## Background
Factories that feed machines from overhead busway need to tap one branch circuit at any outlet, and to protect and switch it from the floor. We need a busway bus plug: an enclosed plug-in unit with its own three-pole moulded-case breaker. The duct hangs on edge, and the unit plugs into its side.

## Goals
- Carry 150 A continuously at 600 V AC, 60 Hz, three phases and neutral; clear a 14 kA fault.
- Trip on overload and short circuit, even if the operator holds it ON. The short-circuit setting is adjustable for each pole, from about 5 to 10 times rated current.
- Switch by a hook stick that pulls down, with 150 N or less.
- Keep the door shut while ON. Padlocks with 6 to 8 mm shackles hold the unit OFF, and hold it shut.
- Open the door at least 110° for wiring.

## Constraints
- Duct: 163.5 mm wide, with side rails 52 mm deep. Its four contact pockets are 8 mm wide and start 12 mm behind its face. They lie 19 mm apart across the duct, alternately offset 35 mm along it.
- Earth must connect before any live contact.
- Outlets are 610 mm apart. Limits when shut: 560 mm along the duct, 310 mm across it including the conduit fitting, and 250 mm out from its face.
- Mass: 17 kg or less, for lifting overhead.
- Cables: phases to 350 kcmil, neutral to 250 kcmil. Supplied with a 2 in conduit fitting on top; other exits take trade sizes 1 1/4 to 2 1/2 in, chosen on site.
- Dry indoor use, IP20. Type tests to UL 857 and UL 489 follow.
- 1,500 a year, at a works cost near US$700.
- The maker is a switchgear shop. It has no press tool that shears one ring inside another, and large sheets must be deburred by hand.

The designer's answer:

## What the duct and the hook stick impose

The unit hangs on the side of the duct. At the brief's limits the duct carries 17 × 9.81 + 150 = 317 N. The stick pulls down, across the duct, and that direction settles much of the layout.

| Choice | Taken | Alternative | Why it loses |
|---|---|---|---|
| Breaker, 254 × 114.3 mm | along the duct | across it | 254 mm plus 31 mm of conduit fitting leaves 25 of the 310 mm for straps and cables |
| Operation | turning handle on the door | stick on the breaker's toggle | the toggle moves along the duct, the stick pulls across it, and the door would need a long slot |
| Handle to toggle | through a steel bail | fork directly on the toggle | fewer pieces, but no steel member to hold the door shut at ON |
| Box | 1.52 mm steel | aluminium; 2 mm steel | aluminium costs more; 2 mm steel adds 0.58 m² × 0.48 mm × 7.85 = 2.2 kg and reaches 17.8 kg |

The folded body is 515 × 244 × 200 mm. Stabs stand at the line end, then the breaker, then the wiring room. The neutral lug sets the length: US wiring tables ask 114 mm to turn 250 kcmil toward a side, and it has 115 mm to the end wall. A 490 mm body would leave it 90 mm. The breaker's back stands 60 mm above the outer face of the box's back, so the neutral passes behind it.

## Plugging in, earth first

The four copper stabs are 17 × 4.76 mm and stand 37 mm out, so 25 mm enters the pockets. At the rivet hole each has (17 − 4.1) × 4.76 = 61 mm², or 2.4 A/mm². A beryllium copper leaf fills the rest of the 8 mm pocket and presses the stab against the far wall.

The same leaf on two hangers touches the duct's rails when the box is still about 33 mm away. The stabs touch at 25 mm. Standing 40 mm out, they would follow the earth by only about 1 mm when the load end goes in first, which welding tolerance can use up. Four M8 cup-point screws then make the permanent bond.

Four swinging hooks pull the box onto the rails. At 5 N m an M6 nut gives about 5 / (0.2 × 0.006) = 4.2 kN. Each hook rests on its heel, 11 mm behind the stud, and on the rail's edge, up to 20.5 mm in front of it, which carries 4.2 × 11/31.5 = 1.47 kN. Bending beside the stud hole is 1,470 × 20.5/143 = 211 MPa. Mild steel yields at 235 MPa, so the hooks are S355.

## Turning a downward pull into toggle travel

The handle has an eye 105 mm each side of its shaft: one pulls ON, the other OFF. Its 26.5° swing moves a 78 mm cam arm by 2 × 78 × sin 13.25° = 36 mm. The cam's fork rocks the bail, whose window pushes the toggle through 26°. The fork simply slips over the bail's lips as the door shuts.

Resetting takes an estimated 7.5 N m at the toggle. Handle and toggle turn through nearly equal angles, so the eye needs about 7.5/0.105 = 71 N before friction.

At ON the bail stands over a hook on the door. At OFF, a padlock joins the handle to the fixed stop that stands in its slot. A shackle in the slot itself would not do: as the handle turns, the space beside the stop narrows only to 7.3 mm, and a 6 mm shackle can slip past. So the stop's tongue and an ear welded to the handle stand out in front, 8 mm apart, with 9 mm holes that line up at OFF. Leaning as far as the holes let it, a 6 mm shackle gives about 5 mm of play, 48 mm from the shaft: 5/48 rad, or 6°. The contacts close at about 21°.

## Contacts that do not follow a slow hand

Two springs cross a folding knee, so the contacts snap over however slowly the stick moves. The crossbar lifts all three arms 20°, which opens at least 20 mm between the tips. At ON each contact spring gives about 44 N/mm × 1.8 mm = 79 N, and the tip gets 79 × 13/48 = 21 N.

Eight steel plates a pole, at 4 mm pitch, split the arc. Its gas leaves through the line end, away from the operator.

Each pole's brass heater loses 150² × 0.00026 = 5.9 W beside a bimetal. On a short circuit, a magnet pulls an armature whose air gap is set by a dial. Either turns one trip bar and frees the latch. The latched cradle carries the linkage, so the contacts open with the handle held.

The case is glass polyester. The contacts are screwed to it near heaters at about 110 °C, where a thermoplastic would creep.

## Pieces and processes at 1,500 a year

The cost aim favours laser and brake for the box, and keeps blanking dies mostly for small repeated pieces, such as the 24 arc plates in each unit.

| Pieces | Material | Process and what it asks |
|---|---|---|
| Body, end walls, door, support | steel DC01 | laser, brake, spot weld, powder coat; edges of the large sheets brushed by hand |
| Handle and its lock ear, cam, bridge, yoke | steel S355 | laser, forming where needed, zinc |
| Hooks | steel S355 | sawn bar, drilled, zinc |
| Stabs, straps, neutral bar | copper ETP | laser, brake, drill, silver; inside radius one thickness |
| Contact arms | copper ETP | laser, ream, silver |
| Breaker case, toggle, crossbar, trip bar, chutes, stab insulator | BMC | compression moulding; draft, no undercuts |
| Latch, cradle | steel C45 | laser, ream, induction harden |
| Arc plates, links | steel DC01 | blanked |
| Contact leaves | beryllium copper | blanked and bowed |
| Load lugs | aluminium 6061-T6 | sawn, drilled, tapped, tinned; cheaper than copper |
| Neutral lug | brass C360 | sawn, drilled, tapped, tinned |

The conduit rings are 0.4 mm laser slits, because no press tool can nest them. They stand in the lower side and the load end wall; the upper side has the 2 in fitting.

Screws, nuts, rivets, dowel pins, braids and conduit fittings are bought. Conical washers keep the terminal joints tight as they heat and cool.

## From welded box to hung door

1. Weld end walls, support, bail pivots and hangers into the body; paint, with the earth contacts masked.
2. Fit earth leaves, hooks and bonding screws, then the liner, the insulator with its stabs and straps, and the neutral.
3. Build the breaker, set its overload screws under current, close and seal it.
4. Screw the breaker to its seats and straps; add bail, catch and conduit fitting.
5. Fit the wall leaf, build the door with its handle and cam, and drive the hinge pin last.

To change a breaker, unplug the unit, take out the bail's one screw and swing its bridge away.

## Check against the brief

The model that follows has none of the changes called for below; all of them hold up its release. Together they must fit into the 1.4 kg still free.

| Target | Verdict |
|---|---|
| 150 A at 600 V | to be tested for temperature rise; about 45 W lost, an estimate |
| 14 kA; trip when held ON; 5 to 10 times setting | to be tested |
| 150 N at the stick | to be tested; 71 N before friction |
| Door held shut at ON | to be tested |
| Padlock holds it shut, 6 to 8 mm | met: 9 mm eye |
| Padlock holds it OFF, 6 to 8 mm | met: 9 mm holes; a 6 mm shackle stops the handle about 6° from OFF, well before the contacts close |
| Door 110° | met: 121° |
| Duct fit | met: 6.5 mm total clearance across the duct, partly filled by the earth leaves; the stabs stand 19 mm apart and alternately 35 mm offset, like the pockets |
| Earth first | met: about 8 mm ahead when pushed in square, about 4 mm with the load end in first |
| 560 × 310 × 250 mm | met: 532 × 277 × 240 mm |
| 17 kg | met: about 15.6 kg, summed over the pieces |
| Cables | met toward a side: 18 mm bores for the phases, 179 mm from the end wall where 127 mm is asked; a 16 mm bore for the neutral, 115 mm from it. Missed for the largest cables straight out through the end wall: even with removable lugs the tables ask 229 mm for the phases and 165 mm for the neutral, and 140 mm even for the 1/0 copper neutral that 150 A needs, so the rings there must go; the lower side still takes every size |
| Conduit | met: 44, 50, 63 and 75 mm openings in the end wall and the lower side; there the end wall's flange starts 20 mm beyond the largest ring, so a 2 1/2 in locknut lies flat |
| IP20 | to be tested; the door only overlaps the box |
| UL 857, UL 489 | missed for now: bare phases stand too close, see below; the type tests follow once barriers part them |
| US$700 | not costed; served by folded steel, few large dies and aluminium lugs |

The trade-offs, of which I accept only the last:

- Outside the breaker, bare phases stand as close as 9.5 mm, between the lower and middle stabs. Feeder equipment usually keeps 25.4 mm, so this is the main risk in the type tests. The stabs are also only 14.5 mm from the line end wall. Insulating barriers must part bare phases from each other, from the neutral and from the box wherever they come closer than 25.4 mm, their height proved by test.
- Nothing stops a fitter unplugging the unit at ON. There the bail must drive a bolt behind the duct's rail, near the stabs; its linkage has to be worked out.
- The line straps stay live behind the open door while the unit is plugged in. A screwed insulating cover must shut off straps and line terminals, yet let the arc gas out. Its shape has to be worked out, as the bail's loosened upper leg swings through the room beside the breaker.
- The load lugs' bolts are reached only from the breaker's back, so changing a lug means removing the breaker.

design.py (build123d, millimetres) builds the pieces and their assembly, and ends with product, the parts list, where each made piece names the folder of its shop programs. Its other words: bodies: what moves as one, the first standing still; joins: how the copies of a body hold; joints: a tree, each at 0 in the pose drawn; flexible: thin and springy; stops: copies that meet at the end of a range; loops: pins that close a linkage; followers: pushed along until they touch; springs: their two ends; order: each copy with the way it comes from, and how far; show: about six seconds of the product at work; stands: false if it is held, hung or bolted down; mounted: what a wall, door or bench holds; pushed: stays until it is moved on; slings: cloth or cord fast to two bodies; part_of: the larger machine; limbs: a latch, tab or flap that bends as part of its piece; yearly: how many are made in a year; spec: the ratings, loads, sizes and flows of such a product; tools: tool points with their payload. Part 1 of 3:

FILE: design.py
"""Busway plug-in unit, 600 V, 150 A, three phases and neutral, with its moulded-case breaker."""
from math import acos, atan2, cos, degrees, dist, radians, sin, tan

from build123d import *


# Sizes hold for the unit on its back: x from the line end, y across, z from the back toward the door.
FOIL, LEAF, THIN, SHEET, STRIP, IRON, PLATE, COPPER = 0.61, 0.76, 1.21, 1.52, 1.9, 2.66, 3.04, 4.76  # stock gauges
DRAFT, SHUT_OFF, PRESS = 0.5, 3, 0.02  # an opening leans by SHUT_OFF where the halves of its mould slide shut
CUT, KEEP = Mode.SUBTRACT, Mode.INTERSECT
SIDES = (1, -1)

# Enclosure
LENGTH, WIDTH, DEPTH, FLANGE = 515, 244, 200, 13
INSIDE = WIDTH / 2 - SHEET
KNOCKOUT_X, KNOCKOUT_Z, KNOCKOUTS = 444, 78, (75, 63, 50, 44)  # trade conduit 2 1/2, 2, 1 1/2 and 1 1/4 in
SLIT, SLIT_END = 0.4, 1.2  # no punch here shears one ring inside another: they are hairline cuts, under 0.3 once painted
TIES = [(3, 3), (3, 2.3), (3, 1.6), (1, 2.5)]  # number and width for each ring: staggered, and weaker toward the middle
DOOR_OPEN, DOOR_RIM, DOOR_PLAY, DOOR_END = 121, 12, 0.9, -7
HINGE_PIN, HINGE_PLAY, HINGE_LENGTH, HINGE_STUDS, HINGE_EDGE, PIN_CHAMFER = 4, 0.2, 225, (-100, 0, 100), 10, 0.8
HINGE = (LENGTH + SHEET + (HINGE_PIN + HINGE_PLAY) / 2, 182)
CATCH_RIVETS, HASP_RIVET, SPACER = (147, 157), 190, 8
CATCH_X = SHEET + PLATE + SPACER + LEAF / 2
LABEL, LABEL_X, DOOR_LABEL, RATING_LABEL, FAULT_LABEL, SEAL_LABEL = 0.3, 345, (127, 147), (20, 47), (12, 73), (77, 28)
NAMEPLATE_RIVETS = [(LABEL_X + 67 * i, 27 * j) for i in SIDES for j in SIDES]
EARTH_STUD = (395, 104)
HANGER_XS, HANGER_LENGTH, HANGER_EDGE = (15.5, 440), 50, 118
HANGER_GAP, HANGER_DEPTH, HANGER_T = 170, 51, 4.76  # for a duct 163.5 wide whose rails are 52 deep
HOOK_Y, HOOK_TOE, HOOK_HEEL, HOOK_W, HOOK_T = 99, 29, 11, 20, 8
EARTH_LEAF, BOND_SCREW = (-13, -13), (11, -25.5)

# Breaker: x from its line end, z from its back
BREAKER_X, BREAKER_Z, CASE_L, CASE_W, CASE_H = 86, 60, 254, 114.3, 103
PITCH, SPLIT, SEAM, BAND, SLOT = 38.1, 76, 219.5, (73, 176), (93, 147)
POLES, BETWEEN = (PITCH, 0, -PITCH), (PITCH / 2, -PITCH / 2)
LINE_X, LOAD_X, MOUNT_XS, COVER_XS, COVER_HOLE, DIAL_X, CONTACT_X = 16.5, 237, (15, 238.5), (29.5, 224), 4.6, 211, 66
RECESS, WELL, FLOOR, CEILING, LEDGE, DIAL_SEAT, DIAL_BOSS = 6, 9, 16, 99, 3, 98, 85  # levels inside
ROOT, POLE_ROOT = 2, 1.5  # inside corners; the smaller one leaves room for straps and chutes
STRAP_TOP = FLOOR + COPPER
FIXED_SCREWS, HEATER_SCREW, STRAP_SCREWS, FRAME_SCREWS, FRAME_SCREW_Y = (43, 52), 170, (202.5, 211), (91, 153), 11.5
CHUTE_X, CHUTE_L, CHUTE_ENDS, CHUTE_BACK, CHUTE_EDGE, PLATE_PITCH = 36.2, 40, (FLOOR, SPLIT - 0.2), 3, 1.3, 4
ARC_PLATES = [26.5 + PLATE_PITCH * i for i in range(8)]
VENTS, VENT_L, VENT_W, VENT_Z = [y + 8.5 * i for y in POLES for i in (-1, 0, 1)], 12, 6, 50  # through the line end
SLEEVE_END = STRAP_TOP + 0.3
TIP_L, TIP_W, TIP_H = 12, 6, 3
LUG_L, LUG_W, LUG_H, LUG_FLOOR, LUG_BORE, NEUTRAL_BORE = 22, 25, 42, 8, 18, 16  # cables to 350 and 250 kcmil
LUG_SCREW, NEUTRAL_SCREW = 16, 14  # narrower than the bores, so that they run on down to the cable
SUPPORT_X, SUPPORT_W, PAD = 332.5, 37, 3


def swung(point, about, angle):
    """A point (x, z) turned about another; a positive angle takes what is above toward the line end."""
    x, z, a = point[0] - about[0], point[1] - about[1], radians(angle)
    return about[0] + x * cos(a) - z * sin(a), about[1] + x * sin(a) + z * cos(a)


def reach(pivot, arm, angle=0):
    """The end of an arm (x, z) that has turned about its pivot."""
    return swung((pivot[0] + arm[0], pivot[1] + arm[1]), pivot, angle)


# Over-centre mechanism, drawn OFF and latched
CROSSBAR, CRANK, OPENING, CARRIER_DEPTH, ARM_STOP = (134, 33.3), 20, 20, 21.3, (64, 71.5)
ARM_H, ARM_TAIL, ARM_LIFT, SPRING_X, CONTACT_SPRING, ARM_PIN_L = 13, 19, 5.5, -7, 12, 18
ARM_FOOT, WIPE = CROSSBAR[1] - STRAP_TOP - 2 * TIP_H, 2.2  # at ON the arms are lifted by WIPE degrees, and the tips lie flat
ARM_TIP, CARRIER_NOSE = CONTACT_X - CROSSBAR[0] + CRANK, -CRANK - 11
LEVER, OFF_LEAN, THROW, LEVER_TOP, SHIELD_R, TOGGLE_R = (120, 50), 11, 26, 53.2, 54, 81
SPRING_EYE, RESET_EYE, RAMP, DOME_R = (-11, 45), (5, 41), 50, SHIELD_R + 3.7
CRADLE, TRIP, LATCH, LATCH_SWING, TOGGLE_SCREWS = (90, 70), 14, (170, 38.5), 13.5, (-4, 4)
LINK, KNEE_SET, FRAME_Y, LEVER_Y, UPPER_Y, LOWER_Y, SPRING_Y = 22, 2, 18.1, 16, 2.4, 4.1, 10.4
HANG = (CROSSBAR[0] - CRANK, CROSSBAR[1] + 2 * LINK * cos(radians(KNEE_SET)))
ARM_PIN = reach(CROSSBAR, (-CRANK, 0), -OPENING)
LEAN = degrees(atan2(ARM_PIN[0] - HANG[0], HANG[1] - ARM_PIN[1]))
FOLD = degrees(acos(dist(HANG, ARM_PIN) / 2 / LINK))
KNEE, KNEE_ON = reach(HANG, (0, -LINK), LEAN + FOLD), reach(HANG, (0, -LINK), KNEE_SET)
SPRING_PIN, RESET_PIN = (reach(LEVER, eye, -OFF_LEAN) for eye in (SPRING_EYE, RESET_EYE))
SPRING_LEAN = degrees(atan2(KNEE[0] - SPRING_PIN[0], SPRING_PIN[1] - KNEE[1]))
MAIN_SPRING = dist(KNEE, SPRING_PIN) + 4  # inside its hooks
CRADLE_STOP = reach(CRADLE, (60, 1), TRIP)

# Thermal and magnetic trip
# At ON the latch presses the trip bar's blade with 20 N; both faces are hard, ground and greased, like all pivots of the mechanism.
TRIP_BAR, TRIP_SWING, NOSE_X, LATCH_SPRING_Z, LATCH_SPRING, NUB = (192, SPLIT), 4.5, 174, 66, 19, (12.6, -20)
BITE, BLADE_W, LATCH_HOOK, CRADLE_TAIL = 1, 5, (-7.1, 12.6), (75.5, -19)
# Each heater has 260 micro-ohm, 5.9 W at 150 A. Its bimetal moves 0.03 mm a kelvin and is set to trip at about 175 A.
HEATER_XS, HEATER_TOP, HEATER_W = (177.5, 183.6), 56, 14
BIMETAL_X, BIMETAL_RIVET, FOOT_END = HEATER_XS[1] + (SHEET + STRIP) / 2, 194, 199
CALIBRATION_Y, CALIBRATION_Z, CALIBRATION_BOSS, CALIBRATION_TIP = 8.3, 89, 3.5, BIMETAL_X + STRIP / 2 + 1
ARMATURE, ARMATURE_SWING, ARMATURE_BACK, ARMATURE_SPRING, YOKE_Y = (212.5, 24.5), 8.5, 3.8, 13, 12.4
YOKE_XS, KEEPER_XS, WING_TOP = (-23.5, 4.5), (-23, -6), 24  # from the armature's pivot
ARMATURE_FACE = STRAP_TOP + ARMATURE_SPRING - ARMATURE[1]
KEEPER_RIVETS = [(STRAP_SCREWS[0] - ARMATURE[0], 0), (-18.5, -5), (-18.5, 5)]  # the first centres the spring
DIAL_STEM, DIAL_REACH, DIAL_PIN, ECCENTRIC = 8, 24.5, 3, 2.2
STEM_BACK = DIAL_X - DIAL_PIN / 2 - ARMATURE[0]

# Coil springs: outside, wire, fitted length
MAIN_COIL, CONTACT_COIL = (10.8, 2.1, MAIN_SPRING), (8, 1.4, CONTACT_SPRING)
LATCH_COIL, ARMATURE_COIL = (6.5, 0.5, LATCH_SPRING), (6, 0.6, ARMATURE_SPRING)

# Stabs for the duct maker's own outlet: four staggered pockets 8 wide, from 12 behind its face, off centre so that the unit fits one way
STAB_W, STAB_OUT, STAB_PITCH, STAB_XS = 17, 37, 19, (24.5, 59.5)  # the part behind the back wall
LEAF_RIVET, LEAD_IN, LEAD_ANGLE = -3, 4.5, 20  # the rivet stays inside the collar
STABS = [(STAB_XS[i % 2], 42 - STAB_PITCH * i) for i in range(4)]
LINER, PANEL_X, PANEL_W, PANEL_Z, COLLAR = 1, (5, 147), 216, 8.5, 7
PANEL_SCREWS, PANEL_STUDS = [(49, 92), (49, -92)], [(135, 10), (135, -10)]  # flush studs where the back lies on the duct
PANEL_HOLES = [(90.5, 67.5, 5.5), (90.5, 49.5, 5.5), (112.5, 58.5, 9)]
STRAP_W, STRAP_Z, SPLAY = 24, 48, 23.5
STAB_Z = STRAP_Z - 2 * COPPER
TERMINAL_X = BREAKER_X + LINE_X
STRAP_BOLTS = {1: [(-77, -6.5), (-74, 6.5)], 0: [(-46.5, 6), (-54.5, -6)], -1: [(-77, 6.5), (-74, -6.5)]}
STAB_BOLTS = [[reach((TERMINAL_X, s * PITCH), p, -s * SPLAY) for p in pair] for s, pair in STRAP_BOLTS.items()]
STAYS, STAY_ROOF, NEUTRAL_ROOF = [(25, 75), (62, -1), (25, -75), (STAB_XS[0], -20)], 11.5, 5.5  # apart from the current joints
NEUTRAL_Y, NEUTRAL_Z, NEUTRAL_W, LINK_T, NEUTRAL_LUG_X, NEUTRAL_LUG_H = -39, 23, 25, 5, 387, 39
LUG_PEGS = (-7.5, 7.5)  # they keep the neutral lug from turning
NEUTRAL_BOLT, LAP_XS, LINK_XS, MOUNT_X, MOUNT_SPAN = 82, (282, 298), (272, 402), 363, 54
WALL_STUDS = PANEL_STUDS + [(MOUNT_X, NEUTRAL_Y + s * MOUNT_SPAN / 2) for s in SIDES]
POSTS = [(at, STAB_Z, STAY_ROOF) for at in STAYS] + [((NEUTRAL_BOLT, NEUTRAL_Y), NEUTRAL_Z - COPPER, NEUTRAL_ROOF)]
CONE_M5, CONE_M6 = 1.2, 1.5  # conical washers to DIN 6796, pressed flat

# Bail, about its pivots
BAIL, BAIL_W, BAIL_Y, BRIDGE_Z, BAIL_TILT = (BREAKER_X + LEVER[0], 83), 32, 116, 97.6, 6.9
WINDOW_X, WINDOW_L, LIP_ROOT, LIP_TOP, LIP_LEAN = 2.5, 48, 11.2, 115, 22
BAIL_PIN, BAIL_SCREW_Y, PEG_X = 2.5, 110, 8
BAIL_HINGE = (-BAIL_Y - STRIP + (BAIL_PIN + HINGE_PLAY) / 2, BRIDGE_Z + BAIL_PIN / 2)
STUD = [(14, 2.4), (8, 2.3), (6, 0.75), (8, 1.5)]  # diameters and lengths from the wall

# Door operator
SHAFT, CAM_ARM, CAM_TILT, CAM_JOGGLE = (200, -80), 78, 15.7, 6
BUSH_L, BUSH_FLANGE, SHAFT_D, FLATS, TENON = 17, 2, 18, 12, 2.8
BUSH_D, SHAFT_L, SHAFT_PLAY = 24, BUSH_L + BUSH_FLANGE + 0.7, 0.08
BUSH = [(32, BUSH_FLANGE), (BUSH_D, 2.5), (21.8, 2), (BUSH_D, BUSH_L - 4.5)]  # M24 x 1.5 with a relief
HANDLE_ARM, HANDLE_SWING, RESET, STOP_R, STOP_W, INTERLOCK = 105, 26.5, 2.5, 40, 14, (163, 86)
HANDLE_FRONT = SHAFT_L - BUSH_FLANGE + PLATE
LOCK_HOLE, LOCK_Z, LOCK_EDGE, LOCK_GAP = 9, 31.5, 8, 8  # a shackle at this height passes over the shaft's bolt
INTERLOCK_PATH, INTERLOCK_W = [(16, -PLATE / 2), (0, -PLATE / 2), (0, -31), (33, -22.5)], 25
FRAME_PIN = [(4.4, 2.4), (6.03, 2 * FRAME_Y - 0.6), (4.4, 2.4)]
LEVER_PIVOT = [(9, 1), (5.03, STRIP + 2.2)]


# Features that the pieces share; each works on the part being built.
def block(xs, ys, z0, z1, mode=Mode.ADD, taper=0, r=0):
    """A rectangle at z0, drawn to z1."""
    with BuildSketch(Plane.XY.offset(z0)) as plan:
        with Locations((sum(xs) / 2, sum(ys) / 2)):
            Rectangle(abs(xs[1] - xs[0]), abs(ys[1] - ys[0]))
        if r:
            fillet(plan.vertices(), r)
    extrude(plan.sketch, z1 - z0, taper=taper, mode=mode)


def hollow(xs, ys, z0, z1, r=0, taper=DRAFT):
    """The solid to take out for a moulded room that is open at z0, with its inside corners rounded."""
    with BuildPart() as room:
        block(xs, ys, z0, z1, taper=taper)
        if r:
            fillet([edge for edge in room.edges() if abs(edge.center().Z - z0) > r], r)
    return room.part


def span(middle, size):
    return middle - size / 2, middle + size / 2


def rounds(points, d, z0, z1, mode=Mode.ADD, taper=0, plane=Plane.XY):
    """Circles at z0 above a plane, drawn to z1."""
    with BuildSketch(plane.offset(z0)) as plan:
        with Locations(*points):
            Circle(d / 2)
    extrude(plan.sketch, z1 - z0, taper=taper, mode=mode)


def holes(points, d, plane=Plane.XY):
    rounds(points, d, -LENGTH, LENGTH, CUT, plane=plane)


def profile(outline, t, plane=Plane.XZ, mode=Mode.ADD, r=0):
    """An outline with rounded corners, t thick about its plane."""
    with BuildSketch(plane) as face:
        Polygon(*outline, align=None)
        if r:
            fillet(face.vertices(), r)
    extrude(face.sketch, t / 2, both=True, mode=mode)


def bent(path, t, width, plane=Plane.XZ, r=None):
    """Sheet bent along its middle line; the inside radius is one thickness unless given."""
    with BuildSketch(plane) as section:
        for side in (Side.LEFT, Side.RIGHT):
            with BuildLine():
                FilletPolyline(*path, radius=(r or t) + t / 2)
                offset(amount=t / 2, side=side)
            make_face()
    extrude(section.sketch, width / 2, both=True)


def knockout(plane, at):
    """Each slit runs between two small holes, which neck its ties so that they break cleanly."""
    for n, (d, (ties, width)) in enumerate(zip(KNOCKOUTS, TIES)):
        with BuildSketch(plane) as slits, Locations(at):
            Circle(d / 2)
            Circle(d / 2 - SLIT, mode=CUT)
            with PolarLocations((d - SLIT) / 2, ties, 45 + 60 * n):
                Rectangle(2 * SLIT_END, width + SLIT_END, mode=CUT)
                with GridLocations(0, width + SLIT_END, 1, 2):
                    Circle(SLIT_END / 2)
        extrude(slits.sketch, 2 * SHEET, both=True, mode=CUT)


def grid(xs, ys):
    return [(x, y) for x in xs for y in ys]


CENTRE = [(0, 0)]


# Enclosure
def make_body():
    y, z = (WIDTH - SHEET) / 2, SHEET / 2
    with BuildPart() as body:
        bent([(-y, DEPTH), (-y, z), (y, z), (y, DEPTH)], SHEET, LENGTH, Plane.YZ.offset(LENGTH / 2))
        knockout(Plane.XZ.offset(y), (KNOCKOUT_X, KNOCKOUT_Z))
        rounds([(KNOCKOUT_X, KNOCKOUT_Z)], KNOCKOUTS[1], 0, -WIDTH, CUT, plane=Plane.XZ)
        block((8, 76), (-30, 54), 0, SHEET, CUT, r=4)  # window for the stabs
        holes(PANEL_SCREWS, 6.4)
        holes(WALL_STUDS, 5)
        holes([EARTH_STUD], 6)
        for x, y, d in PANEL_HOLES:
            holes([(x, y)], d)
    return body.part


def make_line_end():
    x, y = SHEET / 2, INSIDE - SHEET / 2
    with BuildPart() as wall:
        bent([(FLANGE, -y), (x, -y), (x, y), (FLANGE, y)], SHEET, DEPTH - SHEET, Plane.XY.offset((DEPTH + SHEET) / 2))
        for s in SIDES:
            block((0, FLANGE), (s * (INSIDE - 5), s * INSIDE), 0, 3.5, CUT)
        holes(grid([0], (*CATCH_RIVETS, HASP_RIVET)), 4.1, Plane.YZ)
    return wall.part


def make_load_end():
    x, y = -SHEET / 2, INSIDE - SHEET / 2
    with BuildPart() as wall:
        bent([(-FLANGE, -y), (x, -y), (x, y), (-FLANGE, y)], SHEET, DEPTH - SHEET, Plane.XY.offset((DEPTH + SHEET) / 2))
        for s in SIDES:
            block((-FLANGE, 0), (s * (INSIDE - 5), s * INSIDE), 0, 3.5, CUT)
        knockout(Plane.YZ, (0, KNOCKOUT_Z))
        holes(grid(HINGE_STUDS, [HINGE[1] - HINGE_EDGE]), 4.5, Plane.YZ)
    return wall.part


def make_support():
    y, z = INSIDE - PLATE / 2, -PLATE / 2
    with BuildPart() as support:
        bent([(-y, 29), (-y, z), (y, z), (y, 29)], PLATE, SUPPORT_W, Plane.YZ)
        holes(grid([BREAKER_X + MOUNT_XS[1] - SUPPORT_X], BETWEEN), 6.4)
    return support.part


def make_pad():
    with BuildPart() as pad:
        block((-SUPPORT_W / 2, 14), span(0, CASE_W + 4), 0, PAD, r=1)
        holes(grid([BREAKER_X + MOUNT_XS[1] - SUPPORT_X], BETWEEN), 5.5)
    return pad.part


def make_hanger():
    """Lies beside the duct's rail, which its bonding screw bites."""
    y, foot, flange = (HANGER_GAP + HANGER_T) / 2, -HANGER_T / 2, HANGER_T / 2 - HANGER_DEPTH
    with BuildPart() as hanger:
        bent([(HANGER_EDGE, foot), (y, foot), (y, flange), (HOOK_Y + HOOK_HEEL, flange)], HANGER_T, HANGER_LENGTH, Plane.YZ)
        rounds([(0, HOOK_Y)], 6, *span(flange, HANGER_T), CUT)
        holes([BOND_SCREW], 8, Plane.XZ)
        holes([EARTH_LEAF], 4.1, Plane.XZ)
    return hanger.part


def make_hook():
    """Captive on its stud, it swings clear along the duct; turned in, 5 N m on its nut draw the box onto the rail"""
    with BuildPart() as hook:
        block(span(0, HOOK_W), (-HOOK_HEEL, HOOK_TOE), 0, HOOK_T)
        holes(CENTRE, 6.6)
    return hook.part


def make_door():
    y, z, rim = WIDTH / 2 + DOOR_PLAY + SHEET / 2, SHEET / 2, -DOOR_RIM
    x0, x1 = DOOR_END - SHEET / 2, HINGE[0] - HINGE_PIN / 2 + SHEET / 2
    relief = 2
    with BuildPart() as door:
        bent([(-y, rim), (-y, z), (y, z), (y, rim)], SHEET, x1 - x0 - 2 * relief, Plane.YZ.offset((x0 + x1) / 2), r=0.8)
        bent([(x0, rim), (x0, z), (x1, z), (x1, rim)], SHEET, 2 * (y - relief), r=0.8)
        block((-0.8, CATCH_X + 0.8), span(0, 25), 0, SHEET, CUT, r=1)  # for hasp and catch
        holes([SHAFT], BUSH_D + 0.2)
        holes(NAMEPLATE_RIVETS, 2.1)
    return door.part


def make_nameplate():
    with BuildPart() as plate:  # on the door's outside
        block(span(LABEL_X, 143), span(0, 63), 0, THIN, r=3)
        holes(NAMEPLATE_RIVETS, 2.1)
    return plate.part


def hinge_leaf(bore, t, width, length, count, first, studs=()):
    """The pin lies along y; every other one of count knuckles is curled, beginning with first."""
    r, pitch = bore / 2, length / count
    with BuildPart() as leaf:
        with BuildSketch(Plane.XZ):
            Circle(r + t)
            Circle(r, mode=CUT)
            Polygon((0, 0), swung((0, -width), (0, 0), -75), (0, -width), align=None, mode=CUT)
            with Locations((-width / 2, -r - t / 2)):
                Rectangle(width, t)
        extrude(amount=length / 2, both=True)
        for i in range(1 - first, count, 2):
            block(span(0, bore + 2 * t + 1), span((i + 0.5) * pitch - length / 2, pitch + 0.6), -bore, bore, CUT)
        if studs:
            holes(grid([-HINGE_EDGE], studs), 4)
    return leaf.part


def make_wall_leaf():
    return hinge_leaf(HINGE_PIN + HINGE_PLAY, SHEET, 17, HINGE_LENGTH, 9, 0, HINGE_STUDS)


def make_door_leaf():
    return hinge_leaf(HINGE_PIN, SHEET, 16, HINGE_LENGTH, 9, 1)


def make_leg_leaf():
    return hinge_leaf(BAIL_PIN + HINGE_PLAY, THIN, 22, BAIL_W, 5, 0)


def make_bridge_leaf():
    return hinge_leaf(BAIL_PIN, THIN, 48, BAIL_W, 5, 1)


def make_pin(steps):
    """Diameters and lengths, one on the other from z = 0."""
    z = 0
    with BuildPart() as pin:
        for d, length in steps:
            rounds(CENTRE, d, z, z + length)
            z += length
    return pin.part


def make_hinge_pin():
    with BuildPart() as pin:
        rounds(CENTRE, HINGE_PIN, 0, HINGE_LENGTH)
        chamfer(pin.edges().filter_by(GeomType.CIRCLE), PIN_CHAMFER)
    return pin.part


def make_hasp():
    with BuildPart() as hasp:
        profile([(11, 140), (11, DEPTH + 22), (-11, DEPTH + 22), (-11, 140)], PLATE, Plane.YZ.offset(PLATE / 2), r=7)
        holes(grid([0], (*CATCH_RIVETS, HASP_RIVET)), 4.1, Plane.YZ)
        holes([(0, DEPTH + 13)], 9, Plane.YZ)  # padlock eye
    return hasp.part


def make_catch():
    """The door rides down its ramp; a thumb presses it toward the hasp to free the door."""
    ledge = DEPTH + SHEET + 1.2
    with BuildPart() as catch:
        bent([(CATCH_X, 141), (CATCH_X, ledge), (CATCH_X + 6, ledge), (CATCH_X - 1, ledge + 9)], LEAF, 14, r=1.2)
        holes(grid([0], CATCH_RIVETS), 4.1, Plane.YZ)
    return catch.part


def make_interlock():
    """The bail stands over its rising toe, and locks the door, until the toggle is nearly at OFF"""
    with BuildPart() as hook:
        bent(INTERLOCK_PATH, PLATE, INTERLOCK_W)
    return hook.part


def make_label(length, width):
    with BuildPart() as label:
        block(span(0, length), span(0, width), 0, LABEL, r=0.5)
    return label.part


# Door operator
def keyed_hole():
    with BuildSketch() as key:
        Circle(SHAFT_D / 2 + 0.05)
        Rectangle(FLATS + 0.1, 2 * SHAFT_D, mode=KEEP)
    extrude(key.sketch, 20, both=True, mode=CUT)


def make_cam():
    """A fork whose round lobes straddle the bail's lips."""
    z = -PLATE / 2
    with BuildPart() as cam:
        bent([(-20, z), (20, z), (40, z - CAM_JOGGLE), (90, z - CAM_JOGGLE)], PLATE, 50, Plane.YZ)
        with BuildSketch() as plan:
            Polygon((-17, -16), (17, -16), (24.5, CAM_ARM + 7), (-24.5, CAM_ARM + 7), align=None)
            fillet(plan.vertices().group_by(Axis.Y)[0], 14)
            with Locations((0, CAM_ARM)):
                RectangleRounded(30, 50, 6, mode=CUT)
                Rectangle(34, 10, align=(Align.CENTER, Align.MIN), mode=CUT)
                with GridLocations(34, 0, 2, 1):
                    Circle(7)
        extrude(amount=-20, mode=KEEP)
        keyed_hole()
    return cam.part


def make_handle():
    with BuildPart() as handle:
        with BuildSketch():
            SlotCenterToCenter(2 * HANDLE_ARM, 30)
            with Locations((0, STOP_R / 2)):
                RectangleRounded(54, STOP_R + 26, 8)
        extrude(amount=PLATE)
        turns = ((1, -HANDLE_SWING / 2), (-1, HANDLE_SWING / 2 + RESET))
        ends = [swung((s * STOP_W / 2, STOP_R + s * e), (0, 0), turn) for s, turn in turns for e in (-6, 6)]
        profile(ends, 4 * PLATE, Plane.XY, CUT, r=1)
        holes(grid((-HANDLE_ARM, HANDLE_ARM), [0]), 18)
        keyed_hole()
    return handle.part


def make_lock_ear():
    """Welded to the handle, it stands above the stop's tongue at OFF, so that one shackle passes through both"""
    eye = LOCK_Z - HANDLE_FRONT
    with BuildPart() as ear:
        block(span(0, 16), span(0, PLATE), 0, eye + LOCK_EDGE)
        fillet(ear.edges().filter_by(Axis.Y).group_by(Axis.Z)[-1], 4)
        holes([(0, eye)], LOCK_HOLE, Plane.XZ)
    return ear.part


def make_handle_stop():
    """The bush passes through its foot, and its tongue stands in the handle's slot and takes the padlock"""
    eye = LOCK_Z - SHEET
    with BuildPart() as stop:
        bent([(-22, PLATE / 2), (STOP_R, PLATE / 2), (STOP_R, eye + LOCK_EDGE)], PLATE, 44, Plane.YZ)
        for s in SIDES:
            block((s * STOP_W / 2, s * 30), span(STOP_R, 10), BUSH_L - 2.5, eye + LOCK_EDGE, CUT)
        fillet(stop.edges().filter_by(Axis.Y).group_by(Axis.Z)[-1], 4)
        holes([(0, eye)], LOCK_HOLE, Plane.XZ)
        holes(CENTRE, BUSH_D + 0.4)
    return stop.part


def make_shaft():
    with BuildPart() as shaft:
        rounds(CENTRE, SHAFT_D - SHAFT_PLAY, -TENON, SHAFT_L + TENON)
        for z, turn in ((-TENON, 0), (SHAFT_L, CAM_TILT - HANDLE_SWING / 2)):
            with BuildSketch(Plane.XY.offset(z)):
                Circle(SHAFT_D)
                Rectangle(FLATS, 3 * SHAFT_D, rotation=turn, mode=CUT)
            extrude(amount=TENON, mode=CUT)
        holes(CENTRE, 6)
    return shaft.part


def make_bush():
    with BuildPart() as bush:
        add(make_pin(BUSH))
        holes(CENTRE, SHAFT_D)
    return bush.part


# Bail
def lip(side, z, root):
    """One of the two lips that lean over the window, push the toggle and lead the cam in as the door shuts."""
    def x(level):
        return WINDOW_X + side * (LIP_ROOT - (level - BRIDGE_Z - STRIP / 2) * tan(radians(LIP_LEAN)))
    end = WINDOW_L / 2 - 2.5
    bent([(root, z), (x(z), z), (x(LIP_TOP), LIP_TOP)], STRIP, 2 * end)
    face = Plane((x(LIP_TOP), 0, LIP_TOP), x_dir=(0, 1, 0), z_dir=(1, 0, side * tan(radians(LIP_LEAN))))
    profile([(end - 10, 0), (end, -7), (end, 0)], 2 * STRIP, face, CUT)


def make_bridge():
    with BuildPart() as bridge:
        block(span(0, BAIL_W), (-82, BAIL_Y + 1.5), BRIDGE_Z, BRIDGE_Z + STRIP)
        block((-11.2, 12.5), span(0, WINDOW_L), 0, LIP_TOP, CUT)
        lip(-1, BRIDGE_Z + STRIP / 2, -13)
        block(span(0, 4.6), (BAIL_SCREW_Y - 2.3, WIDTH), 0, LIP_TOP, CUT, r=2.2)
        holes(grid((-PEG_X, PEG_X), [BAIL_SCREW_Y]), 3.3)
    return bridge.part


def make_yoke():
    z = BRIDGE_Z + STRIP
    with BuildPart() as yoke:
        block((-7, 18), span(0, 76), z, z + STRIP)
        block((-8, 15.2), span(0, WINDOW_L), 0, LIP_TOP, CUT)
        lip(1, z + STRIP / 2, 16)
    return yoke.part


def make_upper_leg():
    y, z = BAIL_Y + STRIP / 2, BRIDGE_Z - STRIP / 2
    with BuildPart() as leg:
        bent([(y, -12), (y, z), (y - 17, z)], STRIP, BAIL_W, Plane.YZ)
        holes(CENTRE, 8.2, Plane.XZ)
        holes([(0, BAIL_SCREW_Y)], 5.4)
        holes(grid((-PEG_X, PEG_X), [BAIL_SCREW_Y]), 3 - PRESS)
    return leg.part


def make_lower_leg():
    with BuildPart() as leg:
        block(span(0, BAIL_W), (-BAIL_Y - STRIP, -BAIL_Y), -12, BRIDGE_Z - 2)
        holes(CENTRE, 8.2, Plane.XZ)
    return leg.part


# Stabs, straps and neutral
def make_insulator(tapped=True):
    back, post_x = SHEET + LINER, BREAKER_X + MOUNT_XS[0]
    with BuildPart() as panel:
        block(PANEL_X, span(0, PANEL_W), back, PANEL_Z, taper=2, r=3)
        for at, top, roof in POSTS:
            rounds([at], 16, PANEL_Z, top, taper=1)
            rounds([at], 11, back, top - roof, CUT, 1)
            rounds([at], 4.7, top - roof, top, CUT, DRAFT)
        block(span(post_x, 13.5), span(0, 51), PANEL_Z, BREAKER_Z, taper=DRAFT, r=5)
        if tapped:
            rounds(grid([post_x], BETWEEN), 5, BREAKER_Z, BREAKER_Z - 17, CUT)
            rounds(grid([post_x], BETWEEN), 4.2, BREAKER_Z, BREAKER_Z - 20, CUT)
        for x, y in STABS:
            block(span(x, STAB_W + 7), span(y - 1, 19), back, -COLLAR, taper=1, r=3)
            block(span(x, STAB_W + 1.6), span(y - 1, 13), PANEL_Z, -COLLAR, CUT, 1)
        for x, y, d in PANEL_HOLES + [(x, y, 5.6) for x, y in PANEL_SCREWS + PANEL_STUDS]:
            rounds([(x, y)], d, PANEL_Z, back, CUT, DRAFT)
    return panel.part


def make_liner():
    with BuildPart() as liner:  # shuts the posts' hollows
        block(PANEL_X, span(0, PANEL_W), 0, LINER, r=3)
        for x, y in STABS:
            block(span(x, STAB_W + 7.6), span(y - 1, 19.6), 0, LINER, CUT, r=3)
        for x, y, d in PANEL_HOLES + [(x, y, 5.5) for x, y in PANEL_SCREWS + PANEL_STUDS]:
            holes([(x, y)], d)
    return liner.part


def make_stab(n, way, z, pad, stays, bevelled):
    """A blade that points out of the back, bent over toward way into a pad of the given outline."""
    x, y = STABS[n]
    left, right = span(x, STAB_W)
    with BuildPart() as stab:
        bent([(y, -STAB_OUT), (y, z + COPPER / 2), (way * INSIDE, z + COPPER / 2)], COPPER, 2 * LENGTH, Plane.YZ)
        profile([(left, y - way * 6), *pad, (right, y - way * 6)], DEPTH, Plane.XY, KEEP, r=1)
        fillet(stab.edges().filter_by(Axis.Y).group_by(Axis.Z)[0], 7)
        holes(stays, 4)
        holes([(x, LEAF_RIVET)], 4.1, Plane.XZ)
        if n < len(STAB_BOLTS):
            holes(STAB_BOLTS[n], 5)
        for s in SIDES if bevelled else ():
            face, depth = y + s * COPPER / 2, s * LEAD_IN * tan(radians(LEAD_ANGLE))
            profile([(face, LEAD_IN - STAB_OUT), (face, -STAB_OUT), (face - depth, -STAB_OUT)], LENGTH, Plane.YZ, CUT)
    return stab.part


def make_upper_stab(bevelled=True):
    return make_stab(0, 1, STAB_Z, [(16, 87), (38, 87), (44, 82), (44, 53), (33, 53)], STAYS[:1], bevelled)


def make_middle_stab(bevelled=True):
    return make_stab(1, -1, STAB_Z, [(51, 14.5), (42.5, 14.5), (42.5, -15), (46, -18.5), (68, -18.5)], STAYS[1:2], bevelled)


def make_lower_stab(bevelled=True):
    return make_stab(2, -1, STAB_Z, [(16, -87), (43, -87), (43, -38), (40, -35), (33, -35)], STAYS[2:], bevelled)


def make_neutral_bar(bevelled=True):
    (low, high), end = span(NEUTRAL_Y, NEUTRAL_W), LAP_XS[1] + 11
    with BuildPart() as bar:  # behind the breaker
        add(make_stab(3, -1, NEUTRAL_Z - COPPER, [(51, low), (end, low), (end, high), (68, high)], [POSTS[-1][0]], bevelled))
        holes(grid(LAP_XS, [NEUTRAL_Y]), 8.7)
    return bar.part


def make_neutral_link():
    with BuildPart() as link:
        block(LINK_XS, span(0, NEUTRAL_W), 0, LINK_T)
        holes(grid((*LAP_XS, NEUTRAL_LUG_X), [0]), 6.6)
        holes([(MOUNT_X, 0)], 4.5)
        holes([(NEUTRAL_LUG_X + x, 0) for x in LUG_PEGS], 4 - PRESS)
    return link.part


def make_neutral_mount():
    top = NEUTRAL_Z - SHEET
    with BuildPart() as mount:
        block(span(0, 16), span(0, MOUNT_SPAN + 16), 0, PANEL_Z - SHEET, taper=1, r=5)
        block(span(0, 12), span(0, 22), PANEL_Z - SHEET, top, taper=1, r=3)
        rounds(CENTRE, 3.8, top, top - 13, CUT, DRAFT)
        rounds(grid([0], span(0, MOUNT_SPAN)), 5.6, PANEL_Z - SHEET, 0, CUT, DRAFT)
    return mount.part


def make_contact_leaf():
    """A bow that presses the stab against its pocket, or earths the hanger before the stabs go live"""
    z = FOIL / 2
    with BuildPart() as leaf:
        bent([(-4.5, z), (5, z), (17, z + 3.5), (29, z)], FOIL, 14, r=4)
        holes(CENTRE, 4.1)
    return leaf.part


def make_strap(side):
    """From the breaker's terminal, at the origin, down to a stab."""
    length, knee = (88, 32) if side else (60, 13.5)
    high, low = -COPPER / 2, STRAP_Z - BREAKER_Z - FLOOR - COPPER / 2
    with BuildPart() as strap:
        bent([(-length, low), (-knee - 18, low), (-knee, high), (STRAP_W / 2, high)], COPPER, STRAP_W)
        fillet(strap.edges().filter_by(Axis.Z).group_by(Axis.X)[-1], STRAP_W / 2 - 0.5)
        holes(STRAP_BOLTS[side], 5.5)
        holes(CENTRE, 8.7)
    return strap.part


def lug_holes(bore, screw, height):
    holes([(0, LUG_FLOOR + bore / 2)], bore, Plane.YZ)
    rounds(CENTRE, screw, LUG_FLOOR + bore / 2, height, CUT)
    holes(CENTRE, 6)


def make_neutral_lug():
    with BuildPart() as lug:
        rounds(CENTRE, LUG_L, 0, NEUTRAL_LUG_H)
        lug_holes(NEUTRAL_BORE, NEUTRAL_SCREW, NEUTRAL_LUG_H)
        rounds(grid(LUG_PEGS, [0]), 4.1, 0, 5.5, CUT)
        rounds(grid(LUG_PEGS, [0]), 4.1, 5.5, 6.6, CUT, 59)
    return lug.part


def make_load_lug():
    with BuildPart() as lug:
        block(span(0, LUG_L), span(0, LUG_W), 0, LUG_H)
        lug_holes(LUG_BORE, LUG_SCREW, LUG_H)
    return lug.part


# Breaker case
def case_wall(xs, z):
    """The case's outside from the split to z, with a groove where a separate line shield would join"""
    block(xs, span(0, CASE_W), SPLIT, z, taper=DRAFT, r=1.5)
    for s in SIDES:
        block(span(13, 2.4 if z < SPLIT else 1.6), span(s * (CASE_W / 2 + 1), 4.4), z, SPLIT, CUT, DRAFT)


def mechanism_rooms(z):
    add([hollow((81, 178), ys, SPLIT, z, ROOT) for ys in ((-21.5, 21.5), (25.5, 53.5), (-53.5, -25.5))], mode=CUT)
    rounds([TRIP_BAR], 6.3, -53.5, 53.5, CUT, plane=Plane.XZ)


def base_windows():
    """Vents that lead the arc gas along the box, well above the stabs, and flared mouths for the load cables"""
    vents = [hollow(span(0, VENT_L), span(y, VENT_W), SPLIT, VENT_Z, taper=SHUT_OFF) for y in VENTS]
    return vents + [hollow(span(CASE_L, 12), span(y, 32), SPLIT, FLOOR, POLE_ROOT, SHUT_OFF) for y in POLES]


def make_base():
    with BuildPart() as base:
        case_wall((0, CASE_L), 0)
        mechanism_rooms(FLOOR)
        # Line terminal, arc chamber, throat, heater, magnet, load terminal
        for xs, width in (((4, 42), 26.5), ((35.5, 77), 31.5), ((70, 88), 14), ((171, 188), 23), ((182, 218.2), 32), ((212, 260), 26.5)):
            add([hollow(xs, span(y, width), SPLIT, FLOOR, POLE_ROOT) for y in POLES], mode=CUT)
        add([hollow((100, 146), span(y, 23), FLOOR + ROOT, WELL, ROOT, 1) for y in POLES], mode=CUT)
        for y in POLES:
            block((ARMATURE[0] + YOKE_XS[0] - 0.2, ARMATURE[0] + YOKE_XS[1] + 0.2), span(y, 2 * YOKE_Y + 0.4), FLOOR + 1, FLOOR - IRON, CUT, 1)
            for xs in ((35, 97), (148.5, 249)):
                block(xs, span(y, 26 if y else 33), 0, RECESS, CUT, 1, r=2)
            block((-5, 30), span(y, 25.4), 0, FLOOR + 0.5, CUT, DRAFT)  # the line strap lies under the terminal
        for s in SIDES:
            block((-5, 24), (s * 45, s * 65), 0, FLOOR + 0.5, CUT, DRAFT)
        add(base_windows(), mode=CUT)
        x, z = CROSSBAR
        rounds([CROSSBAR], 12.3, -30, 30, CUT, plane=Plane.XZ)
        profile([(x - 6.15, z), (x + 6.15, z), (x + 6.6, SPLIT), (x - 6.6, SPLIT)], 60, mode=CUT)
        rounds(grid([LOAD_X], POLES), 15, FLOOR, RECESS, CUT, 1)  # the lugs' bolts are reached from the back
        rounds(grid([BIMETAL_RIVET], POLES), 8, FLOOR, FLOOR - IRON - 3, CUT, 1)
        rounds(RUNNER_SCREWS + YOKE_SCREWS + BASE_SCREWS, 4.6, FLOOR, 0, CUT, DRAFT)
        for z in (0, SPLIT):
            rounds(grid(MOUNT_XS, BETWEEN), 6.1, z, SPLIT / 2, CUT, DRAFT)
        rounds(grid(COVER_XS, BETWEEN), 3.8, SPLIT, SPLIT - 12, CUT, DRAFT)
    return base.part


RUNNER_SCREWS = grid(FIXED_SCREWS, POLES)
BASE_SCREWS = grid((HEATER_SCREW, STRAP_SCREWS[1]), POLES) + grid(FRAME_SCREWS, (FRAME_SCREW_Y, -FRAME_SCREW_Y))
YOKE_SCREWS = grid(STRAP_SCREWS[:1], POLES)  # their ends stand in the armature springs


def access_holes(terminal, mount, screw):
    rounds(grid([terminal], POLES), 18, CASE_H, STRAP_TOP, CUT, 1)
    rounds(grid([mount], BETWEEN), 13, CASE_H, SPLIT, CUT, 1)
    rounds(grid([screw], BETWEEN), 9.5, CASE_H, SPLIT + 2 * LEDGE, CUT, 1)
    holes(grid([screw], BETWEEN), COVER_HOLE)


def make_cover(drilled=True):
    middle, band = sum(BAND) / 2, CASE_H + 1.5
    with BuildPart() as cover:
        case_wall((0, SEAM), CASE_H)
        rounds(grid([COVER_XS[1]], BETWEEN), 14, CASE_H, SPLIT + LEDGE, CUT, DRAFT)
        block((SEAM - 1, SEAM + 10), span(0, 100), SPLIT, SPLIT + LEDGE, taper=DRAFT)  # under the lug cover
        rounds(grid([COVER_XS[1]], BETWEEN), COVER_HOLE, SPLIT + LEDGE, SPLIT, CUT, DRAFT)  # for the lug cover's screws
        block(BAND, span(0, CASE_W - 0.6), CASE_H, band, taper=15)
        with BuildSketch(Plane.XY.offset(band)):  # ribbed fields
            for y in range(27, 54, 2):
                with Locations((middle, y), (middle, -y)):
                    Rectangle(94 - 2 * max(0, abs(y - 40) - 7), 1)
        extrude(amount=-0.3, mode=CUT)
        for length, width, corner, z0, z1 in ((97, 49, 7, band, 110), (86, 34, 4, 110, 111.5)):  # escutcheon
            with BuildSketch(Plane.XY.offset(z0)) as plan:
                with Locations((middle, 0)):
                    Rectangle(length, width)
                chamfer(plan.vertices(), corner)
            extrude(amount=z1 - z0, taper=20)
        for x in span(middle, 73):  # pads for ON and OFF
            block(span(x, 9), span(0, 21), 111.5, 112.1, taper=20)
        block((BAND[1] + 0.5, 200), (-32, 32), CASE_H, CASE_H - 0.5, CUT, 5)  # recess for the rating label
        mechanism_rooms(CEILING)
        with BuildSketch(Plane(Pos(LEVER[0], 0, LEVER[1]) * Rot(0, -125, 0))):  # the dome follows the toggle's shield
            Polygon((40, -20), (DOME_R, -19), (DOME_R, 19), (40, 20), align=None)
        revolve(axis=Axis((LEVER[0], 0, LEVER[1]), (0, 1, 0)), revolution_arc=70, mode=CUT)
        rounds(grid([LINE_X], POLES), 20.4, SPLIT, SLEEVE_END, taper=1)  # sleeves shut the arc gas off from the screws and the front
        for xs, width in (((28, 34), 22), ((38, ARM_STOP[0]), 26.5), ((ARM_STOP[1], 217.9), 26.5)):
            add([hollow(xs, span(y, width), SPLIT, CEILING, ROOT) for y in POLES], mode=CUT)
        for y in POLES:
            block((DIAL_X - 9, 218.5), span(y, 18), CEILING, DIAL_SEAT - 3, taper=1)
            block((DIAL_X - 6.5, 218.5), span(y, 13), CEILING, DIAL_BOSS, taper=1)
            block((218, 222), span(y, 25), SPLIT, STRAP_TOP + 1, taper=DRAFT)  # barrier before the lug
            block(ARM_STOP, span(y, 8), SPLIT, 60, taper=DRAFT)  # a post on the arc chamber's wall stops the arm
            arm_top = [reach(ARM_PIN, corner, -OPENING) for corner in ((0, 0), (0, ARM_H / 2), (-70, ARM_H / 2), (-70, 0))]
            profile(arm_top, CASE_W, mode=CUT)
        for s in SIDES:  # tongues that shut the crossbar's slots
            block(span(CROSSBAR[0], 12.4), span(s * 23.2, 3.2), SPLIT, CROSSBAR[1] + 6.3, taper=DRAFT)
        block(SLOT, span(0, 20), 111.5, CEILING, CUT, 1)
        access_holes(LINE_X, MOUNT_XS[0], COVER_XS[0])
        rounds(grid([CONTACT_X], POLES), 4.5, CASE_H, CASE_H - 2.5, CUT, 1)
        rounds(grid([DIAL_X], POLES), 13, CASE_H, DIAL_SEAT, CUT, 1)
        with BuildSketch(Plane.XY.offset(CASE_H)), Locations(*grid([DIAL_X], POLES)):  # the dials' ticks, from low to high
            with PolarLocations(7, 5, 180, 180, endpoint=True):
                Rectangle(2, 0.7)
        extrude(amount=-0.3, mode=CUT)
        rounds(grid([DIAL_X], POLES), DIAL_STEM + 0.3, DIAL_SEAT, DIAL_BOSS, CUT, DRAFT)
        if drilled:  # for the calibration key; the lug cover shuts them
            rounds([(y + CALIBRATION_Y, CALIBRATION_Z) for y in POLES], 3, SEAM - 3, SEAM, CUT, plane=Plane.YZ)
    return cover.part


def make_lug_cover():
    with BuildPart() as cover:
        block((SEAM + 0.2, CASE_L), span(0, CASE_W), SPLIT, CASE_H, taper=DRAFT, r=1.5)
        rounds(grid([COVER_XS[1]], BETWEEN), 13.1, SPLIT, CASE_H, taper=DRAFT)
        block((SEAM - 5, SEAM + 10.3), span(0, 100.6), SPLIT, SPLIT + LEDGE, CUT, DRAFT)
        for y in POLES:
            block((SEAM + 4, CASE_L - 4), span(y, 22), SPLIT, CEILING, CUT, DRAFT)
        access_holes(LOAD_X, MOUNT_XS[1], COVER_XS[1])
    return cover.part


def make_toggle():
    with BuildPart() as toggle:
        rounds(CENTRE, 2 * (SHIELD_R + 3), -20, 20, plane=Plane.XZ)
        with BuildSketch(Plane.XY.offset(35)):  # the shield overhangs the live lever
            with Locations((0.75, 0)):
                Rectangle(75.5, 25)
            Rectangle(36, 37.2)
        extrude(amount=TOGGLE_R - 35, taper=1, mode=KEEP)
        block(span(0, 14), span(0, 18), LEVER_TOP, TOGGLE_R, taper=2, r=2.5)
        fillet(toggle.edges().group_by(Axis.Z)[-1], 1)
        with BuildSketch(Plane.XZ):  # the shield's underside, flat where it sits on the lever
            Circle(SHIELD_R)
            Rectangle(2 * SHIELD_R, 2 * LEVER_TOP, mode=KEEP)
        extrude(amount=20, both=True, mode=CUT)
        rounds(grid([0], TOGGLE_SCREWS), 2.6, LEVER_TOP, LEVER_TOP + 9, CUT, DRAFT)
    return toggle.part


def make_dial():
    """Its eccentric pin sets the magnet's air gap; the long stem keeps its clip and washer away from the live armature."""
    with BuildPart() as dial:
        rounds(CENTRE, 11.5, 0, 4.5, taper=2)
        block(span(0, 14), span(0, 1.6), 4.5, 3, CUT, 2)
        rounds([(0, -3.2)], 1.8, 4.5, 4, CUT)
        rounds(CENTRE, DIAL_STEM, 0, -DIAL_REACH, taper=DRAFT)
        rounds([(0, -ECCENTRIC)], DIAL_PIN, -DIAL_REACH, -DIAL_REACH - 9, taper=DRAFT)
    return dial.part


# Contacts and arc chutes
def make_fixed_strap():
    with BuildPart() as strap:
        block((6, CONTACT_X + 8), span(0, 22), 0, COPPER, r=3)
        holes([(LINE_X, 0)], 6.4)
        holes(grid(FIXED_SCREWS, [0]), 4.5)
    return strap.part


def make_runner():
    """Clamps the fixed contact, and leads the arc off its tip to the back of the chute."""
    with BuildPart() as runner:
        block((CHUTE_X, CONTACT_X - TIP_L / 2 - 1.5), span(0, 22), 0, PLATE, r=1.5)
        holes(grid(FIXED_SCREWS, [0]), 4)
    return runner.part


def make_tip():
    with BuildPart() as tip:
        block(span(0, TIP_L), span(0, TIP_W), 0, TIP_H, r=1)
    return tip.part


def make_arm():
    top, nose, heel = ARM_H / 2, ARM_TIP - 7, ARM_TIP + 7
    with BuildPart() as arm:
        foot = [swung((x, -ARM_FOOT), (0, 0), WIPE) for x in (nose, heel)]
        profile([*foot, (heel + 4, -top), (ARM_TAIL + 1, -top), (ARM_TAIL + 1, top), (nose - 2, top)], COPPER, r=1)  # the nose is an arcing horn
        holes(CENTRE, 4.1, Plane.XZ)
    return arm.part


def carrier_windows():
    """The flared mouths of the arms' slots."""
    return [hollow(span(CARRIER_NOSE, 2.6), span(y, 7), 7, -ARM_H / 2, taper=SHUT_OFF) for y in POLES]


def make_crossbar(drilled=True):
    """Three slotted carriers on one shaft; each arm lifts off its seat, against its spring, once the tips meet."""
    nose, heel, seat = CARRIER_NOSE, 9.5, -ARM_H / 2
    with BuildPart() as bar:
        rounds(CENTRE, 12, -PITCH, PITCH, plane=Plane.XZ)
        for s in SIDES:  # collars locate it between the frames
            rounds(CENTRE, 15, s * (FRAME_Y - 3), s * (FRAME_Y - 0.25), plane=Plane.XZ)
        for y in POLES:
            for z in (6.2, -CARRIER_DEPTH):
                block((nose, heel), span(y, ARM_PIN_L if y else 20), 0, z, taper=DRAFT)
            block((nose - 1, 1), span(y, 5.5), 7, seat, CUT, DRAFT)
            block((-CRANK - 4, 1), span(y, 5.5), 7, seat - ARM_TAIL * tan(radians(ARM_LIFT)), CUT, DRAFT)
            rounds([(SPRING_X, y)], 9.4, 7, seat - CONTACT_SPRING, CUT, 1)
            with BuildSketch(Plane(Pos(-1, y, 6.3) * Rot(0, 24, 0))):  # clears the braid
                Rectangle(30, 15)
            extrude(amount=10, taper=-1, mode=CUT)
        add(carrier_windows(), mode=CUT)
        block((-CRANK - 7.5, -CRANK + 9.5), span(0, 12), 7, seat + 0.5, CUT, DRAFT)  # room for the links; the slot guides the arm at both ends
        profile([(nose - 1, -11), (SPRING_X - 6, -CARRIER_DEPTH - 1), (nose - 1, -CARRIER_DEPTH - 1)], CASE_W, mode=CUT)
        if drilled:
            holes([(-CRANK, 0)], 4, Plane.XZ)
    return bar.part


def make_braid():
    t = 4.5
    start, bow = (reach(ARM_PIN, (x, (ARM_H + t) / 2), -OPENING) for x in (10, 35))
    with BuildPart() as braid:
        bent([start, bow, (bow[0], FLOOR + SHEET + t / 2), (HEATER_SCREW - 5, FLOOR + SHEET + t / 2)], t, HEATER_W, r=3)
    return braid.part


def chute_windows():
    """Both open ends flare between the cheeks."""
    return [hollow(span(0, 26.8), span(y, 7), CHUTE_L, CHUTE_BACK, taper=SHUT_OFF) for y in CHUTE_ENDS]


def make_chute():
    """Grooved cheeks hold the plates apart; the gas leaves through the slots behind them."""
    with BuildPart() as chute:  # z runs from its back to its mouth, y up from the breaker's back
        block(span(0, 30), CHUTE_ENDS, CHUTE_L, 0, taper=DRAFT)
        fillet(chute.edges(), CHUTE_EDGE)  # clears the chamber's corners
        block(span(0, 23.4), (0, CASE_H), CHUTE_L, CHUTE_BACK, CUT, DRAFT)
        add(chute_windows(), mode=CUT)
        block(span(0, 22.6), (0, STRAP_TOP + PLATE + 0.3), 0, CHUTE_BACK, CUT, DRAFT)
        for y in ARC_PLATES:
            block(span(0, 26.8), span(y, 2.25), CHUTE_L, CHUTE_BACK, CUT, DRAFT)
        for y in ARC_PLATES[1:]:
            block(span(0, 20), span(y - PLATE_PITCH / 2, 2.2), 0, CHUTE_BACK, CUT, 1)
    return chute.part


def make_arc_plate():
    half = [(0, 13), (37.1, 13), (37.1, 7), (28, 5), (17, 5), (11, 1.2)]
    with BuildPart() as plate:
        profile(half + [(x, -y) for x, y in reversed(half)], SHEET, Plane.XY, r=0.8)
    return plate.part

# Mechanism
def make_frame(side):
    y, z = side * (FRAME_Y + STRIP / 2), FLOOR + STRIP / 2
    (a, b), (c, d) = (span(x, 14) for x in FRAME_SCREWS)
    with BuildPart() as frame:
        bent([(side * 7.5, z), (y, z), (y, CEILING)], STRIP, 2 * CASE_L, Plane.YZ)
        profile([(a, 0), (b, 0), (b, 24), (c, 24), (c, 0), (d, 0), (d, 26), (175.5, 32), (175.5, 45), (155, 92), (142, 92), (a, 77)],
                CASE_W, mode=KEEP, r=2)
        with BuildSketch(Plane.XZ):
            with Locations((CROSSBAR[0], CROSSBAR[1] - 10)):
                SlotCenterToCenter(20, 12.3, rotation=90)
            with Locations((ARM_PIN[0], ARM_PIN[1] - 10)):  # the middle arm's pin is laid in here, and driven home with a thin drift
                SlotCenterToCenter(20, 5, rotation=90)
        extrude(amount=CASE_W, both=True, mode=CUT)
        holes([CRADLE, LATCH, CRADLE_STOP], 4.5, Plane.XZ)
        holes([LEVER], 5, Plane.XZ)
        holes(grid(FRAME_SCREWS, [side * FRAME_SCREW_Y]), 4.5)
    return frame.part


def make_lever():
    """Carries the toggle and the main springs; its noses meet the cradle's pin at ON."""
    y, z = LEVER_Y + STRIP / 2, LEVER_TOP - STRIP / 2
    nose = swung(CRADLE, LEVER, OFF_LEAN - THROW)[0] - LEVER[0] + FRAME_PIN[1][0] / 2
    with BuildPart() as lever:
        bent([(-y, -8), (-y, z), (y, z), (y, -8)], STRIP, 60, Plane.YZ)
        profile([(-5, -6.5), (8, -6.5), (10.5, 44), (8, 47.5), (8, 60), (-7, 60), (-7, 49.2), (-15.5, 49.2), (nose, 32), (nose, 22)],
                CASE_W, mode=KEEP, r=1.5)
        holes(CENTRE, 5.1, Plane.XZ)
        holes([SPRING_EYE, RESET_EYE], 4 - PRESS, Plane.XZ)
        holes(grid([0], TOGGLE_SCREWS), 3.2)
    return lever.part


def make_cradle():
    """Its lobe stops the knee, and the lever's second pin resets it by the ramp. Its tail lies under the latch, which rests against the face above."""
    lobe, (tail, step) = KNEE_ON[0] - 2 - CRADLE[0], CRADLE_TAIL
    ramp = [reach((RESET_PIN[0] - CRADLE[0], RESET_PIN[1] - CRADLE[1]), (run, -2), RAMP) for run in (3.5, -13)]
    with BuildPart() as cradle:
        profile([(-6.5, -5), (16, -17), (lobe, -17.5), (lobe, -6), (42, -6), (50, -13), (56, -13), (67, step - 5), (tail - 1.5, step - 5),
                 (tail, step), (tail - 3, step), (tail - 1.2, -10), (67, -2), (55, -2), (50, 17), *ramp, (31, 8), (26, 12.2), (22, 12.2),
                 (-6.5, 6)], PLATE, r=0.8)
        holes(CENTRE, 6, Plane.XZ)
        holes([(HANG[0] - CRADLE[0], HANG[1] - CRADLE[1])], 4.1, Plane.XZ)
    return cradle.part


def make_link():
    with BuildPart() as link:
        with BuildSketch(Plane.XZ):
            with Locations((0, -LINK / 2)):
                SlotCenterToCenter(LINK, 10, rotation=90)
        extrude(amount=SHEET / 2, both=True)
        holes(CENTRE, 4 - PRESS, Plane.XZ)
        holes([(0, -LINK)], 4.1, Plane.XZ)
    return link.part


def make_latch(stock=0):
    """The cradle would throw its hook off, but the trip bar's blade lies on the ledge and props its nose."""
    nose, ledge, seat = NOSE_X - LATCH[0] + stock, SPLIT - SHEET / 2 - LATCH[1], LATCH_SPRING_Z - LATCH[1]
    back = TRIP_BAR[0] - 1.5 - LATCH_SPRING - LATCH[0]
    with BuildPart() as latch:
        profile([(-5.5, -6), (5.5, -6), (5.5, 3), (back, 13), (back, seat - 1.7), (back + 4, seat - 1.7), (back + 4, seat + 1.7),
                 (back, seat + 1.7), (back, ledge - 3), (8, ledge - 3), (8, ledge + BITE), (-4.5, ledge + BITE), (-4.5, 30),
                 (-5.2, 21), LATCH_HOOK, (-4, LATCH_HOOK[1]), (-4, 6), (-5.5, 3)], PLATE, r=0.3)
        block((nose, nose + 5), span(0, PLATE), ledge, ledge + BITE, CUT)
        holes(CENTRE, 6, Plane.XZ)
    return latch.part


def make_spring(outer, wire, length):
    with BuildPart() as spring:
        rounds(CENTRE, outer, 0, length)
        holes(CENTRE, outer - 2 * wire)
    return spring.part
